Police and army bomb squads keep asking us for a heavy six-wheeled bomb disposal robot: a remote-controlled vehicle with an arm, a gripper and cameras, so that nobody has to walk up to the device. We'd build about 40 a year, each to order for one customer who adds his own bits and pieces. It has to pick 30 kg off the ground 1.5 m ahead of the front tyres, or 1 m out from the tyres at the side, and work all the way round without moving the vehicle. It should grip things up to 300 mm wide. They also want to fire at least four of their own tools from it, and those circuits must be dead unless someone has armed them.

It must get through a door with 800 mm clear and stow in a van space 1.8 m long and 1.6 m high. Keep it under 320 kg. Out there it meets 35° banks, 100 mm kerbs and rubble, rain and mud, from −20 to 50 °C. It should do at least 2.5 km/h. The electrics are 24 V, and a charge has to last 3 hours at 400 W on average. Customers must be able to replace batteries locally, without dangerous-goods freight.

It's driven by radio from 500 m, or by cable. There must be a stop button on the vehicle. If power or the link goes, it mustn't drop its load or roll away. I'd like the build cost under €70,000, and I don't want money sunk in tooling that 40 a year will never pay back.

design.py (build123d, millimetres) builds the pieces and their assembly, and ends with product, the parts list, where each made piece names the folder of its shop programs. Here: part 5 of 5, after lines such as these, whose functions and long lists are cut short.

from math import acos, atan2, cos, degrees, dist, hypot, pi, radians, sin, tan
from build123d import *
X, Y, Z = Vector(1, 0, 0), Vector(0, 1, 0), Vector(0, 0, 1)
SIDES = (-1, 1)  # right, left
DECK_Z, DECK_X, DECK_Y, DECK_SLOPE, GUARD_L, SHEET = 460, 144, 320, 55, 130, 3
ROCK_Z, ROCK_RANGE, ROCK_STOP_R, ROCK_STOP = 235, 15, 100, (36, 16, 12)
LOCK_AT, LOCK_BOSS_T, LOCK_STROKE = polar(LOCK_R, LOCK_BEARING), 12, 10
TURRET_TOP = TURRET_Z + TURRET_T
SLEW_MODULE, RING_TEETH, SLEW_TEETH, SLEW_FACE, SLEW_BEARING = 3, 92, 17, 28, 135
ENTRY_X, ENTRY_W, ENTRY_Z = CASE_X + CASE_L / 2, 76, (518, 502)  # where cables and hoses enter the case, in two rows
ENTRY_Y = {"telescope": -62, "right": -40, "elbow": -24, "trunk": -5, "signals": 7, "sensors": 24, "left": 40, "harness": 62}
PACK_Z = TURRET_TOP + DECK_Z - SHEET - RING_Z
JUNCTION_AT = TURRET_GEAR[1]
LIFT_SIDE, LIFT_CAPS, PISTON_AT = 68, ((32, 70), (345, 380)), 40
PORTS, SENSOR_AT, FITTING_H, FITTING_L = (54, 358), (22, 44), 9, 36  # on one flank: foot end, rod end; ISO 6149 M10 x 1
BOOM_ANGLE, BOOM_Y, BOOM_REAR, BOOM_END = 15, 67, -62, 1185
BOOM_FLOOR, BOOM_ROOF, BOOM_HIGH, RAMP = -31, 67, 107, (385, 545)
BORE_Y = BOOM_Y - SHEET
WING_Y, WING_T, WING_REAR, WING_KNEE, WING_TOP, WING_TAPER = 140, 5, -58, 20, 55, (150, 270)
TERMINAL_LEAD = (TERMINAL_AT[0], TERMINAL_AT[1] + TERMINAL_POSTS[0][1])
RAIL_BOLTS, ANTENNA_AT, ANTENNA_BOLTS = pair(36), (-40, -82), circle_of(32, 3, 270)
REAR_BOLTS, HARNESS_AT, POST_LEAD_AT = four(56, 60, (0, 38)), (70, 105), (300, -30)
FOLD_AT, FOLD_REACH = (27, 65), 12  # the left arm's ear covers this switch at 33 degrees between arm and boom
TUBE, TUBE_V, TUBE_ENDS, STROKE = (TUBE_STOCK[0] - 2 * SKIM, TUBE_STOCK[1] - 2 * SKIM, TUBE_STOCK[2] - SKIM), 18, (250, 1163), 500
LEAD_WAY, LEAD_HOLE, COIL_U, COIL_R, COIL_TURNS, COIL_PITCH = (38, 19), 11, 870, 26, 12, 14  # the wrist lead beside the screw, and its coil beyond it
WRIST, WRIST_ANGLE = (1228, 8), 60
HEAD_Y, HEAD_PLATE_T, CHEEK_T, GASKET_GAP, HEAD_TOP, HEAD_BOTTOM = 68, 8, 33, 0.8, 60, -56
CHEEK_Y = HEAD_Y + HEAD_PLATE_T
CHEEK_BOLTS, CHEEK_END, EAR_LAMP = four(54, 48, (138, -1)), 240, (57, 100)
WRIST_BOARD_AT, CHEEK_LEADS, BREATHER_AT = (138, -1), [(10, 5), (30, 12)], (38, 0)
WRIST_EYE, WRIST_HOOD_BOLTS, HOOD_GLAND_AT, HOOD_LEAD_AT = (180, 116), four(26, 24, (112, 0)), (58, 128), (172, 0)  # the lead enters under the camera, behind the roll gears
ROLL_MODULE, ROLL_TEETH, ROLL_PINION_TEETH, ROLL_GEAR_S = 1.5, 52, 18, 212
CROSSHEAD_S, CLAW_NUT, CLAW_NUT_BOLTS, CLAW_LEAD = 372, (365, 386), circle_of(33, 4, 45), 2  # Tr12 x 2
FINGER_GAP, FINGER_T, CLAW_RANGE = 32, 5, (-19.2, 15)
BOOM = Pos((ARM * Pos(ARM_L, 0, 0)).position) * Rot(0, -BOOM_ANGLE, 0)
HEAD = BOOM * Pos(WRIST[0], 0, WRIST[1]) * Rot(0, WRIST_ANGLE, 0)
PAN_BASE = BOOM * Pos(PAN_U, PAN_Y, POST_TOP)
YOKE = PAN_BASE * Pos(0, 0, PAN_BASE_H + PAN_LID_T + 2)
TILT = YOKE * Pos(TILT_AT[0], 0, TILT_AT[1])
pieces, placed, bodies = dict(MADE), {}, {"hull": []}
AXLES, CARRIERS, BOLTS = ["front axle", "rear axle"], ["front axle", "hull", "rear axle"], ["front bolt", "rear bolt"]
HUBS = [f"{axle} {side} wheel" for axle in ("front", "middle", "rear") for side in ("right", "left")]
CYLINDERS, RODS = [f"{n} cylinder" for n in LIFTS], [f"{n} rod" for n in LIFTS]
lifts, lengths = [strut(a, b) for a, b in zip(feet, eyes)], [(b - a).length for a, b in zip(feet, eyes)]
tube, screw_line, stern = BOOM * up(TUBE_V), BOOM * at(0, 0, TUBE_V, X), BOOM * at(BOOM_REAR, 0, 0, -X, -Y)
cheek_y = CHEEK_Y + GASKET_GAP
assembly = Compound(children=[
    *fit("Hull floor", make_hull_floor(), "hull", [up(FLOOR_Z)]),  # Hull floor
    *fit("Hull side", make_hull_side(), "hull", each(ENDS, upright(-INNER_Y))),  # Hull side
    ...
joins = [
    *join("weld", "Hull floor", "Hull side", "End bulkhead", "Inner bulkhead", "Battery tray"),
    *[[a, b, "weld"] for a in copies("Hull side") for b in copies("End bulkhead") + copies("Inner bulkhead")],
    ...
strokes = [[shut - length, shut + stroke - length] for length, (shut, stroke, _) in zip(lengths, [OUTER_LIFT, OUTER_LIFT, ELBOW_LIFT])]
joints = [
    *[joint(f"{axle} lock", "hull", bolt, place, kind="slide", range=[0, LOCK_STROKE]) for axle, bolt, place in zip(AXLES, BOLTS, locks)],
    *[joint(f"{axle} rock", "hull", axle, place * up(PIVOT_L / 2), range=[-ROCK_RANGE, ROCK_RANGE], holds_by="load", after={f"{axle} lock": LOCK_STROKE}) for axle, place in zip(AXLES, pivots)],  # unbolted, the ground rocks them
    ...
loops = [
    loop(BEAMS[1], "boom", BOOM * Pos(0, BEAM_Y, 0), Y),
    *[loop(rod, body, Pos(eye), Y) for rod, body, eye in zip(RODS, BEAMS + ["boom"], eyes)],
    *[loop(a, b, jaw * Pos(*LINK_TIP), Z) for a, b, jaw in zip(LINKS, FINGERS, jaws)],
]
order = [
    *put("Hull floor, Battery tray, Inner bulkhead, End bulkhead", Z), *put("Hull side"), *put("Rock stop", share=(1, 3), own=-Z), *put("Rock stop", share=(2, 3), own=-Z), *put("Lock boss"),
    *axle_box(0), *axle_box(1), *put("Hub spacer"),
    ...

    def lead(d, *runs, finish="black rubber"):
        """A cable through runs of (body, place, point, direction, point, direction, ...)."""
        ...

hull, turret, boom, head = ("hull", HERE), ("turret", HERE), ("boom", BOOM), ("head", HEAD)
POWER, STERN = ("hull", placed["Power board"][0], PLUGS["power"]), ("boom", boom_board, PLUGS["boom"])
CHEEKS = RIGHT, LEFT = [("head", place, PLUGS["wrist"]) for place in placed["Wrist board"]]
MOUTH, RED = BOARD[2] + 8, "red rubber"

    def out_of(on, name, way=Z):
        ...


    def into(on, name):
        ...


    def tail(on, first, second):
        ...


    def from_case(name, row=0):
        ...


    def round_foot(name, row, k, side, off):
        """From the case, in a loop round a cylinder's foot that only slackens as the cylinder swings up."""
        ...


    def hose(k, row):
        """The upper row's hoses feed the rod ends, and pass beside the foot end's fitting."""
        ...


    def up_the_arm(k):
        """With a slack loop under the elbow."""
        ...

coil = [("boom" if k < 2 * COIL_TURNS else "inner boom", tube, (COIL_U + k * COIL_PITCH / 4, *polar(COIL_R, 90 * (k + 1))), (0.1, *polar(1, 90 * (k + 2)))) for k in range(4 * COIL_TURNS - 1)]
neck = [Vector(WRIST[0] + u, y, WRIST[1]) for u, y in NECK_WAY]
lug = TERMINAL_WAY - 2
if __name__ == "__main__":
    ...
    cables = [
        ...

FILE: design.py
        lead(6, (*turret, (0, 7, TURRET_TOP + 2), Z, (-34, 7, 524), -X, (ENTRY_X + 6, ENTRY_Y["signals"], ENTRY_Z[0]), -X, (-120, 7, 518), -X, (-138, 26, 518), Y, (-139, 48, 517), Y, (-156, 63, 514), (-1, 0.3, 0), (-176, 75, 512), Y)),  # its signals to the junction block
        lead(5, (*turret, (-200, -54, 506), -Y, (-200, -75, 506), -Y), finish=RED),  # controller 3's terminals to the wrist breaker
        lead(5, (*turret, (-176, -75, 502), Y, (-156, -63, 502), (1, 0.3, 0), (-139, -46, 502), Y, (-139, 46, 502), Y, (-156, 63, 502), (-1, 0.3, 0), (-176, 75, 502), Y), finish=RED),  # wrist breaker to the junction block
        lead(7, (*turret, (-220, -54, 512), -Y, (-222, -69, PACK_Z), Z)),  # pump motor
        lead(4, (*turret, (*JUNCTION_AT, TURRET_TOP + 34), Z, (*JUNCTION_AT, PACK_Z), Z)),  # the valves' driver: supply, bus and fold sensor
        *[hose(k, row) for k in range(3) for row in range(2)],
        *[lead(4, *round_foot("sensors", row, k, side, 42), (CYLINDERS[k], lifts[k], (SENSOR_AT[0], side * LIFT_SIDE / 2, SENSOR_AT[1]), -side * Y)) for k, side, row in ((1, -1, 1), (2, 1, 0))],  # stroke transducers
        lead(10, (*turret, (-186, -54, 515), (0.6, -1, 0), (-150, -64, 516), X), from_case("telescope"), *up_the_arm(0), (*boom, (104, -22, 32), Y)),  # telescope motor, its brake and encoder
        lead(10, (*turret, (-163, 97, 510), X, (-132, 95, 513), (1, -0.4, 0)), from_case("harness"), *up_the_arm(1), (*boom, (70, 36, 62), (-1, -0.4, 0.4), (-10, -30, 82), -X), into(STERN, "drive in")),  # arm harness

        tail(STERN, "drive in", "harness"), tail(STERN, "drive out", "link"),
        lead(4, out_of(STERN, "radio"), (*boom, (-26, 47, 62), Y, (-40, 57, 60), -X, (-53, 44, 58), -Y, (-53, 20, 54), -Y, (BOOM_REAR - SHEET, 6, 50), -X)),
        lead(5, (*boom, (-100, -42, 50), -Y, (-72, -82, 62), X, (*ANTENNA_AT, BOOM_HIGH + SHEET), Z)),  # antenna
        lead(4, out_of(STERN, "fold"), (*boom, (70, 54, 26), X, (108, 68, 26), (0.6, 1, 0), (105, 90, 62), (-1, 0, 0.3), (48, 88, FOLD_AT[1]), -X, (FOLD_AT[0], WING_Y + FOLD_REACH - 40, FOLD_AT[1]), Y)),
        *[lead(4, out_of(STERN, name), (*boom, (60, s * 16, 52), (1, s * 0.3, 0), (165, s * 50, 74), X, (240, s * 52, 76), X, (330, s * 55, 76), X, (420, s * 54, 50), (1, 0, -1), (470, s * 54, -12), (1, 0, -0.6), (546, s * 58, -24), X))
          for s, name in zip(SIDES, ["right limit", "left limit"])],
        *[lead(3, out_of(STERN, name), (*boom, (0, s * 20, -22), (1, s * 0.5, 0), (125, s * 52, -10), (1, 0, 0.8), (146, s * 54, 50), Z, (175, s * 46, 86), X, (330, s * 55, 86), X, (455, s * 54, 44), (1, 0, -0.5),
                                         (u, s * (BORE_Y - 1), v), s * Y, (u, s * (BOOM_Y + 1.5), v), s * Y, (u - 3.5, s * (BOOM_Y + lug), v), (-1, s, 0)))
          for s, name in zip(SIDES, ["tool 1", "tool 2"]) for u, v in [TERMINAL_LEAD]],
        lead(6, out_of(STERN, "camera"), (*boom, (60, 0, 94), X, (170, -28, 84), X, (279, -30, 84), X, (*POST_LEAD_AT, 105), Z, (*POST_LEAD_AT, 114), Z, (340, -90, 150), (1, -1, 0.5), (380, -134, 220), Z, (388, -100, 270), (0, 0.6, 1), (390, -88, 300), Z),
             ("boom", PAN_BASE, (5, 56, 18), -Y, (5, 17, 18), -Y)),  # camera head: both servos' supply and pulses, camera and lamps
        lead(4, ("yoke", YOKE, (0, 0, 6), Z, (-14, -14, 25), (-1, -0.8, 0), (-43, -13, 22), (-1, 1, 0), (-42, 14, 22), (1, 1, 0), (-16, 18, 26), (1, -0.3, 0.3)), ("camera", TILT, (-23, 0, 0), X)),  # from the pan servo's slip ring, with a slack turn for the tilt
        lead(4, ("camera", TILT, (22, 0, 0), X, (34, 0, 0), X)),  # through the tilt servo to its camera
        lead(8, out_of(STERN, "drive out"), (*boom, (15, 10, 56), (1, 1, -0.5)), ("boom", tube, (75, *LEAD_WAY), X, (TUBE_ENDS[0] + 30, *LEAD_WAY), X, (COIL_U - 70, *LEAD_WAY), X),
             *coil, ("inner boom", BOOM, neck[0], neck[1] - neck[0], neck[1] + Y, neck[1] - neck[0], (WRIST[0] - 34, 44.3, WRIST[1]), X, (WRIST[0] - 18, 44.5, WRIST[1]), X, (WRIST[0] + 6, 68, WRIST[1]), Y),
             (*head, (5, 80, 4), Y, (28, 101.5, 10), (1, 0, 0.3), (145, 102, 34), (1, 0, 0.4)), out_of(LEFT, "drive in", (-1, 0.5, -1.5))),  # wrist lead: its straight tail slides through the nut plate; the coil stretches evenly, not in its middle

        tail(LEFT, "drive in", "link in"), *[tail(on, "motor 1", name) for on in CHEEKS for name in ("encoder 1", "brake")], tail(RIGHT, "motor 2", "encoder 2"),
        lead(6, out_of(LEFT, "drive out", (1, -0.5, 1.5)), (*head, (145, 102, 22), (-1, 0, -0.5), (102, 101, -1), (-1, 0, -0.3), (85, 80, -3), -Y, (85, -78, -3), -Y, (94, -102, 18), (0.6, 0, 1)), out_of(RIGHT, "drive in", (0.6, 1, -1.5))),  # board to board
        lead(4, out_of(LEFT, "link out"), (*head, (160, 103, -11), -X, (99, 102, -11), -X, (85, 86, -10), -Y, (83, -86, -10), -Y, (92, -103, 0), (1, 0, 1)), into(RIGHT, "link in")),
        lead(5, out_of(LEFT, "motor 1", (1, -0.5, 1.5)), (*head, (118, 102, 40), (-1, 0, -0.5), (84, 95, 31), (-1, 0, -0.2), (14, 99, 18), (-1, 0, -0.4), (-6, 78, 8), -Y), ("inner boom", BOOM, (WRIST[0] + 2, 52, WRIST[1] + 11), -Y, (WRIST[0] + 2, 40, WRIST[1] + 11), -Y)),  # pitch motor
        lead(5, out_of(RIGHT, "motor 1", (-1, -0.5, 1.5)), (*head, (116, -102, 28), (-1, 0, -0.8), (85, -78, 4), Y, (86, -40, 6), Y, (105, 21, 28), Y)),  # roll motor
        lead(5, out_of(RIGHT, "motor 2", (-0.5, -1, 1.5)), (*head, (140, -102, 22), (-0.6, 0, -1), (102, -102, -17), -X, (85, -80, -17), Y, (85, -60, -17), Y, (115, -30, -4), X, (162, -26, 0), X)),  # slip ring
        lead(3, ("claw", HEAD, (162, 0, -19.5), -X, (146, 0, -9), Z, (160, 0, 2), X)),  # slip ring to claw motor
        lead(6, (*head, (166, 0, WRIST_EYE[1]), -X, (84, 0, 128), -X, (42, 0, 128), -X, (14, -32, 123), -Y, (28, -56, 116), (1, -0.7, -0.4), (90, -62, 96), (1, -0.1, -0.3), (190, -62, 78), (1, 0.3, 0), (222, 8, 92), Y, (215, 44, 84), (-1, 1, -0.3), (180, 44, 81), (-1, -1, 0),
                 (172, 20, 82.5), -Y, (172, 6, 77), (0, -1, -1), (*HOOD_LEAD_AT, 64), -Z, (*HOOD_LEAD_AT, 58), -Z, (172, -7, 42), (0, -1, -1), (160, -36, 22), (-0.7, -0.7, -1), (108, -44, -26), -X, (85, -66, -26), -Y, (85, -82, -26), -Y, (91, -96, -28), (1, -1, -0.3), (106, -102, -34), (1, 0, -0.5)), out_of(RIGHT, "camera", (1, -0.5, -1.5))),  # wrist camera
        *[lead(3, out_of(on, "lamp"), (*head, (108, s * 103, -38), (-1, 0, 0.4), (60, s * 94, -14), (-0.5, 0, 1), (24, s * 93, 80), Z, (EAR_LAMP[0] - 20, s * 93, EAR_LAMP[1]), X)) for s, on in zip(SIDES, CHEEKS)],
        *[lead(3, out_of(on, "tool 1", (-s, 0.5, 1.5)), (*head, (185, s * 102, -22), (1, 0, 0.7), (228, s * (cheek_y + y), v), X, (243, s * (cheek_y + y), v), X, (251, s * (CHEEK_Y + lug), v), X)) for s, on in zip(SIDES, CHEEKS) for v, y in CHEEK_LEADS[:1]],  # side terminals
        *[lead(3, out_of(on, "tool 2", (-s, 0.5, 1.5)), (*head, (185, s * 102, -30), (1, 0, 0.7), (212, s * 95, 10), Z, (230, s * (cheek_y + y), v), X, (244, s * (cheek_y + y), v), X, (258, s * 86, 52), Z, (240, s * 68, 70), -s * Y, (238, s * 50, HEAD_TOP + SHEET + lug), -s * Y,
                                         (238, s * 37, HEAD_TOP + SHEET + lug), -s * Y)) for s, on in zip(SIDES, CHEEKS) for v, y in CHEEK_LEADS[1:]],  # top terminals
    ]

    def drive(name, motor, output, rated, peak, speed, brake=False, k=0):
        return {"joint": name, "by": [f"{motor}-{k + 1}", f"{motor} {output}-{k + 1}"], "rated": rated, "peak": peak, "speed": speed, "brake": brake}

    product = {
        "name": "Six-wheeled bomb disposal robot",
        "yearly": 40,
        "pieces": pieces,
        "bodies": bodies,
        "joins": joins,
        "joints": joints,
        "loops": loops,
        "stops": [{"joint": f"{axle} rock", "at": s * ROCK_RANGE, "between": [f"Rock stop-{2 * k + 2}", f"Rock stop-{4 * k + 5 + (s > 0)}"]} for k, axle in enumerate(AXLES) for s in SIDES]
                 + [{"joint": "telescope", "at": end, "between": ["Telescope nut-1", stop]} for end, stop in ((0, "Screw collar-1"), (STROKE, "Stop washer-1"))]
                 + [{"joint": "elbow", "at": end, "between": ["Elbow actuator rod-1", "Elbow actuator-1"]} for end in strokes[2]]
                 + [{"joint": f"{axle} lock", "at": LOCK_STROKE, "between": [f"Axle lock bolt-{k}", f"Axle lock-{k}"]} for k, axle in enumerate(AXLES, 1)]
                 + [{"joint": "grip", "at": end, "between": both} for end, both in zip(CLAW_RANGE, [["Finger plate-1", "Finger plate-4"], ["Claw nut-1", "Claw stop washer-1"]])],

        "couples": [
            {"follows": "slew pinion", "drive": "turret", "ratio": -RING_TEETH / SLEW_TEETH, "between": ["Slew pinion-1", "Slewing ring outer-1"]},
            {"follows": "telescope screw", "drive": "telescope", "ratio": -360 / 4, "between": ["Telescope screw-1", "Telescope nut-1"], "unit": True},
            {"follows": "wave generator", "drive": "wrist pitch", "ratio": -160, "between": ["Wave generator-1", "Flexspline-1"], "unit": True},
            {"follows": "roll pinion", "drive": "wrist roll", "ratio": -ROLL_TEETH / ROLL_PINION_TEETH, "between": ["Roll pinion-1", "Roll gear-1"]},
            {"follows": "claw screw", "drive": "grip", "ratio": -360 / CLAW_LEAD, "between": ["Claw screw-1", "Claw nut-1"]},
        ],
        "rolls": {"along": [1, 0, 0], "wheels": [[hub, f"Tyre-{k + 1}"] for k, hub in enumerate(HUBS)]},
        "drives": [
            *[drive(hub, "Wheel motor", "output", 72, 180, 237, True, k) for k, hub in enumerate(HUBS)],
            *[drive(f"{axle} lock", "Axle lock", "bolt", 20, 40, 100, k=k) for k, axle in enumerate(AXLES)],
            drive("turret", "Slew motor", "output", 300, 500, 15, True),
            drive("shoulder", "Lift actuator", "rod", 2200, 2800, 5, True),
            drive("elbow", "Elbow actuator", "rod", 11000, 14000, 14, True),  # 70 and 90 bar; the rated load asks most, 8.9 kN, with the arm down and the cylinder shut
            drive("telescope", "Telescope motor", "output", 1500, 2500, 30, True),
            drive("wrist pitch", "Pitch motor", "output", 230, 370, 10, True),
            drive("wrist roll", "Roll motor", "output", 40, 60, 54, True),
            drive("grip", "Claw motor", "output", 5300, 6000, 4),
            drive("camera pan", "Pan servo", "horn", 2, 6, 60),
            {**drive("camera tilt", "Tilt servo", "horn", 2, 6, 60), "by": ["Tilt servo horn-1", "Tilt servo-1"]},
        ],
        # Both axles are bolted while the arm works, the trailing one while it drives. From strokes, pressures, slew angle and inclinometer the controller keeps the centre of mass
        # within 440 of the 540 to an axle and 230 of the 275 to a wheel: 30 kg to 2500 ahead or astern and to 1550 abeam, 20 kg at the full 2725; 75 kg drawn in, only with the claw hanging
        # These are the limits of tipping and of the arm; the claw as modelled grips only 16 kg with its twofold reserve, and slips at 32
        # On a side slope it holds the arm out uphill, with the centre of mass 100 off the middle, and turns the vehicle no faster than the turret's 15 degrees a second
        "tools": [{"on": "Claw body-1", "at": list((HEAD * Pos(560, 0, 0)).position), "payload_kg": 30}],
        "cables": cables,
        "order": order,
        "show": [
            {"move": {"roll": 400, "camera pan": 25, "camera tilt": -20}, "seconds": 1.2},
            {"move": {"shoulder": 55, "elbow": 20, "wrist pitch": 25, "grip": CLAW_RANGE[1]}, "seconds": 1.5},
            {"move": {"telescope": 300, "wrist roll": 90}, "seconds": 1},
            {"move": {"grip": CLAW_RANGE[0] + 3}, "seconds": 0.7},
            {"move": {"elbow": 160, "wrist pitch": 60, "turret": 45, "camera pan": -20}, "seconds": 1.5},
            {"move": {"shoulder": 10, "elbow": 40, "telescope": 0, "turret": 0, "wrist roll": 0, "roll": 0}, "seconds": 1.5},
        ],
        "spec": {"grams": 275000, "volts": 24, "watts": 400, "run_hours": 3, "use": "vehicle, outdoor"},
    }
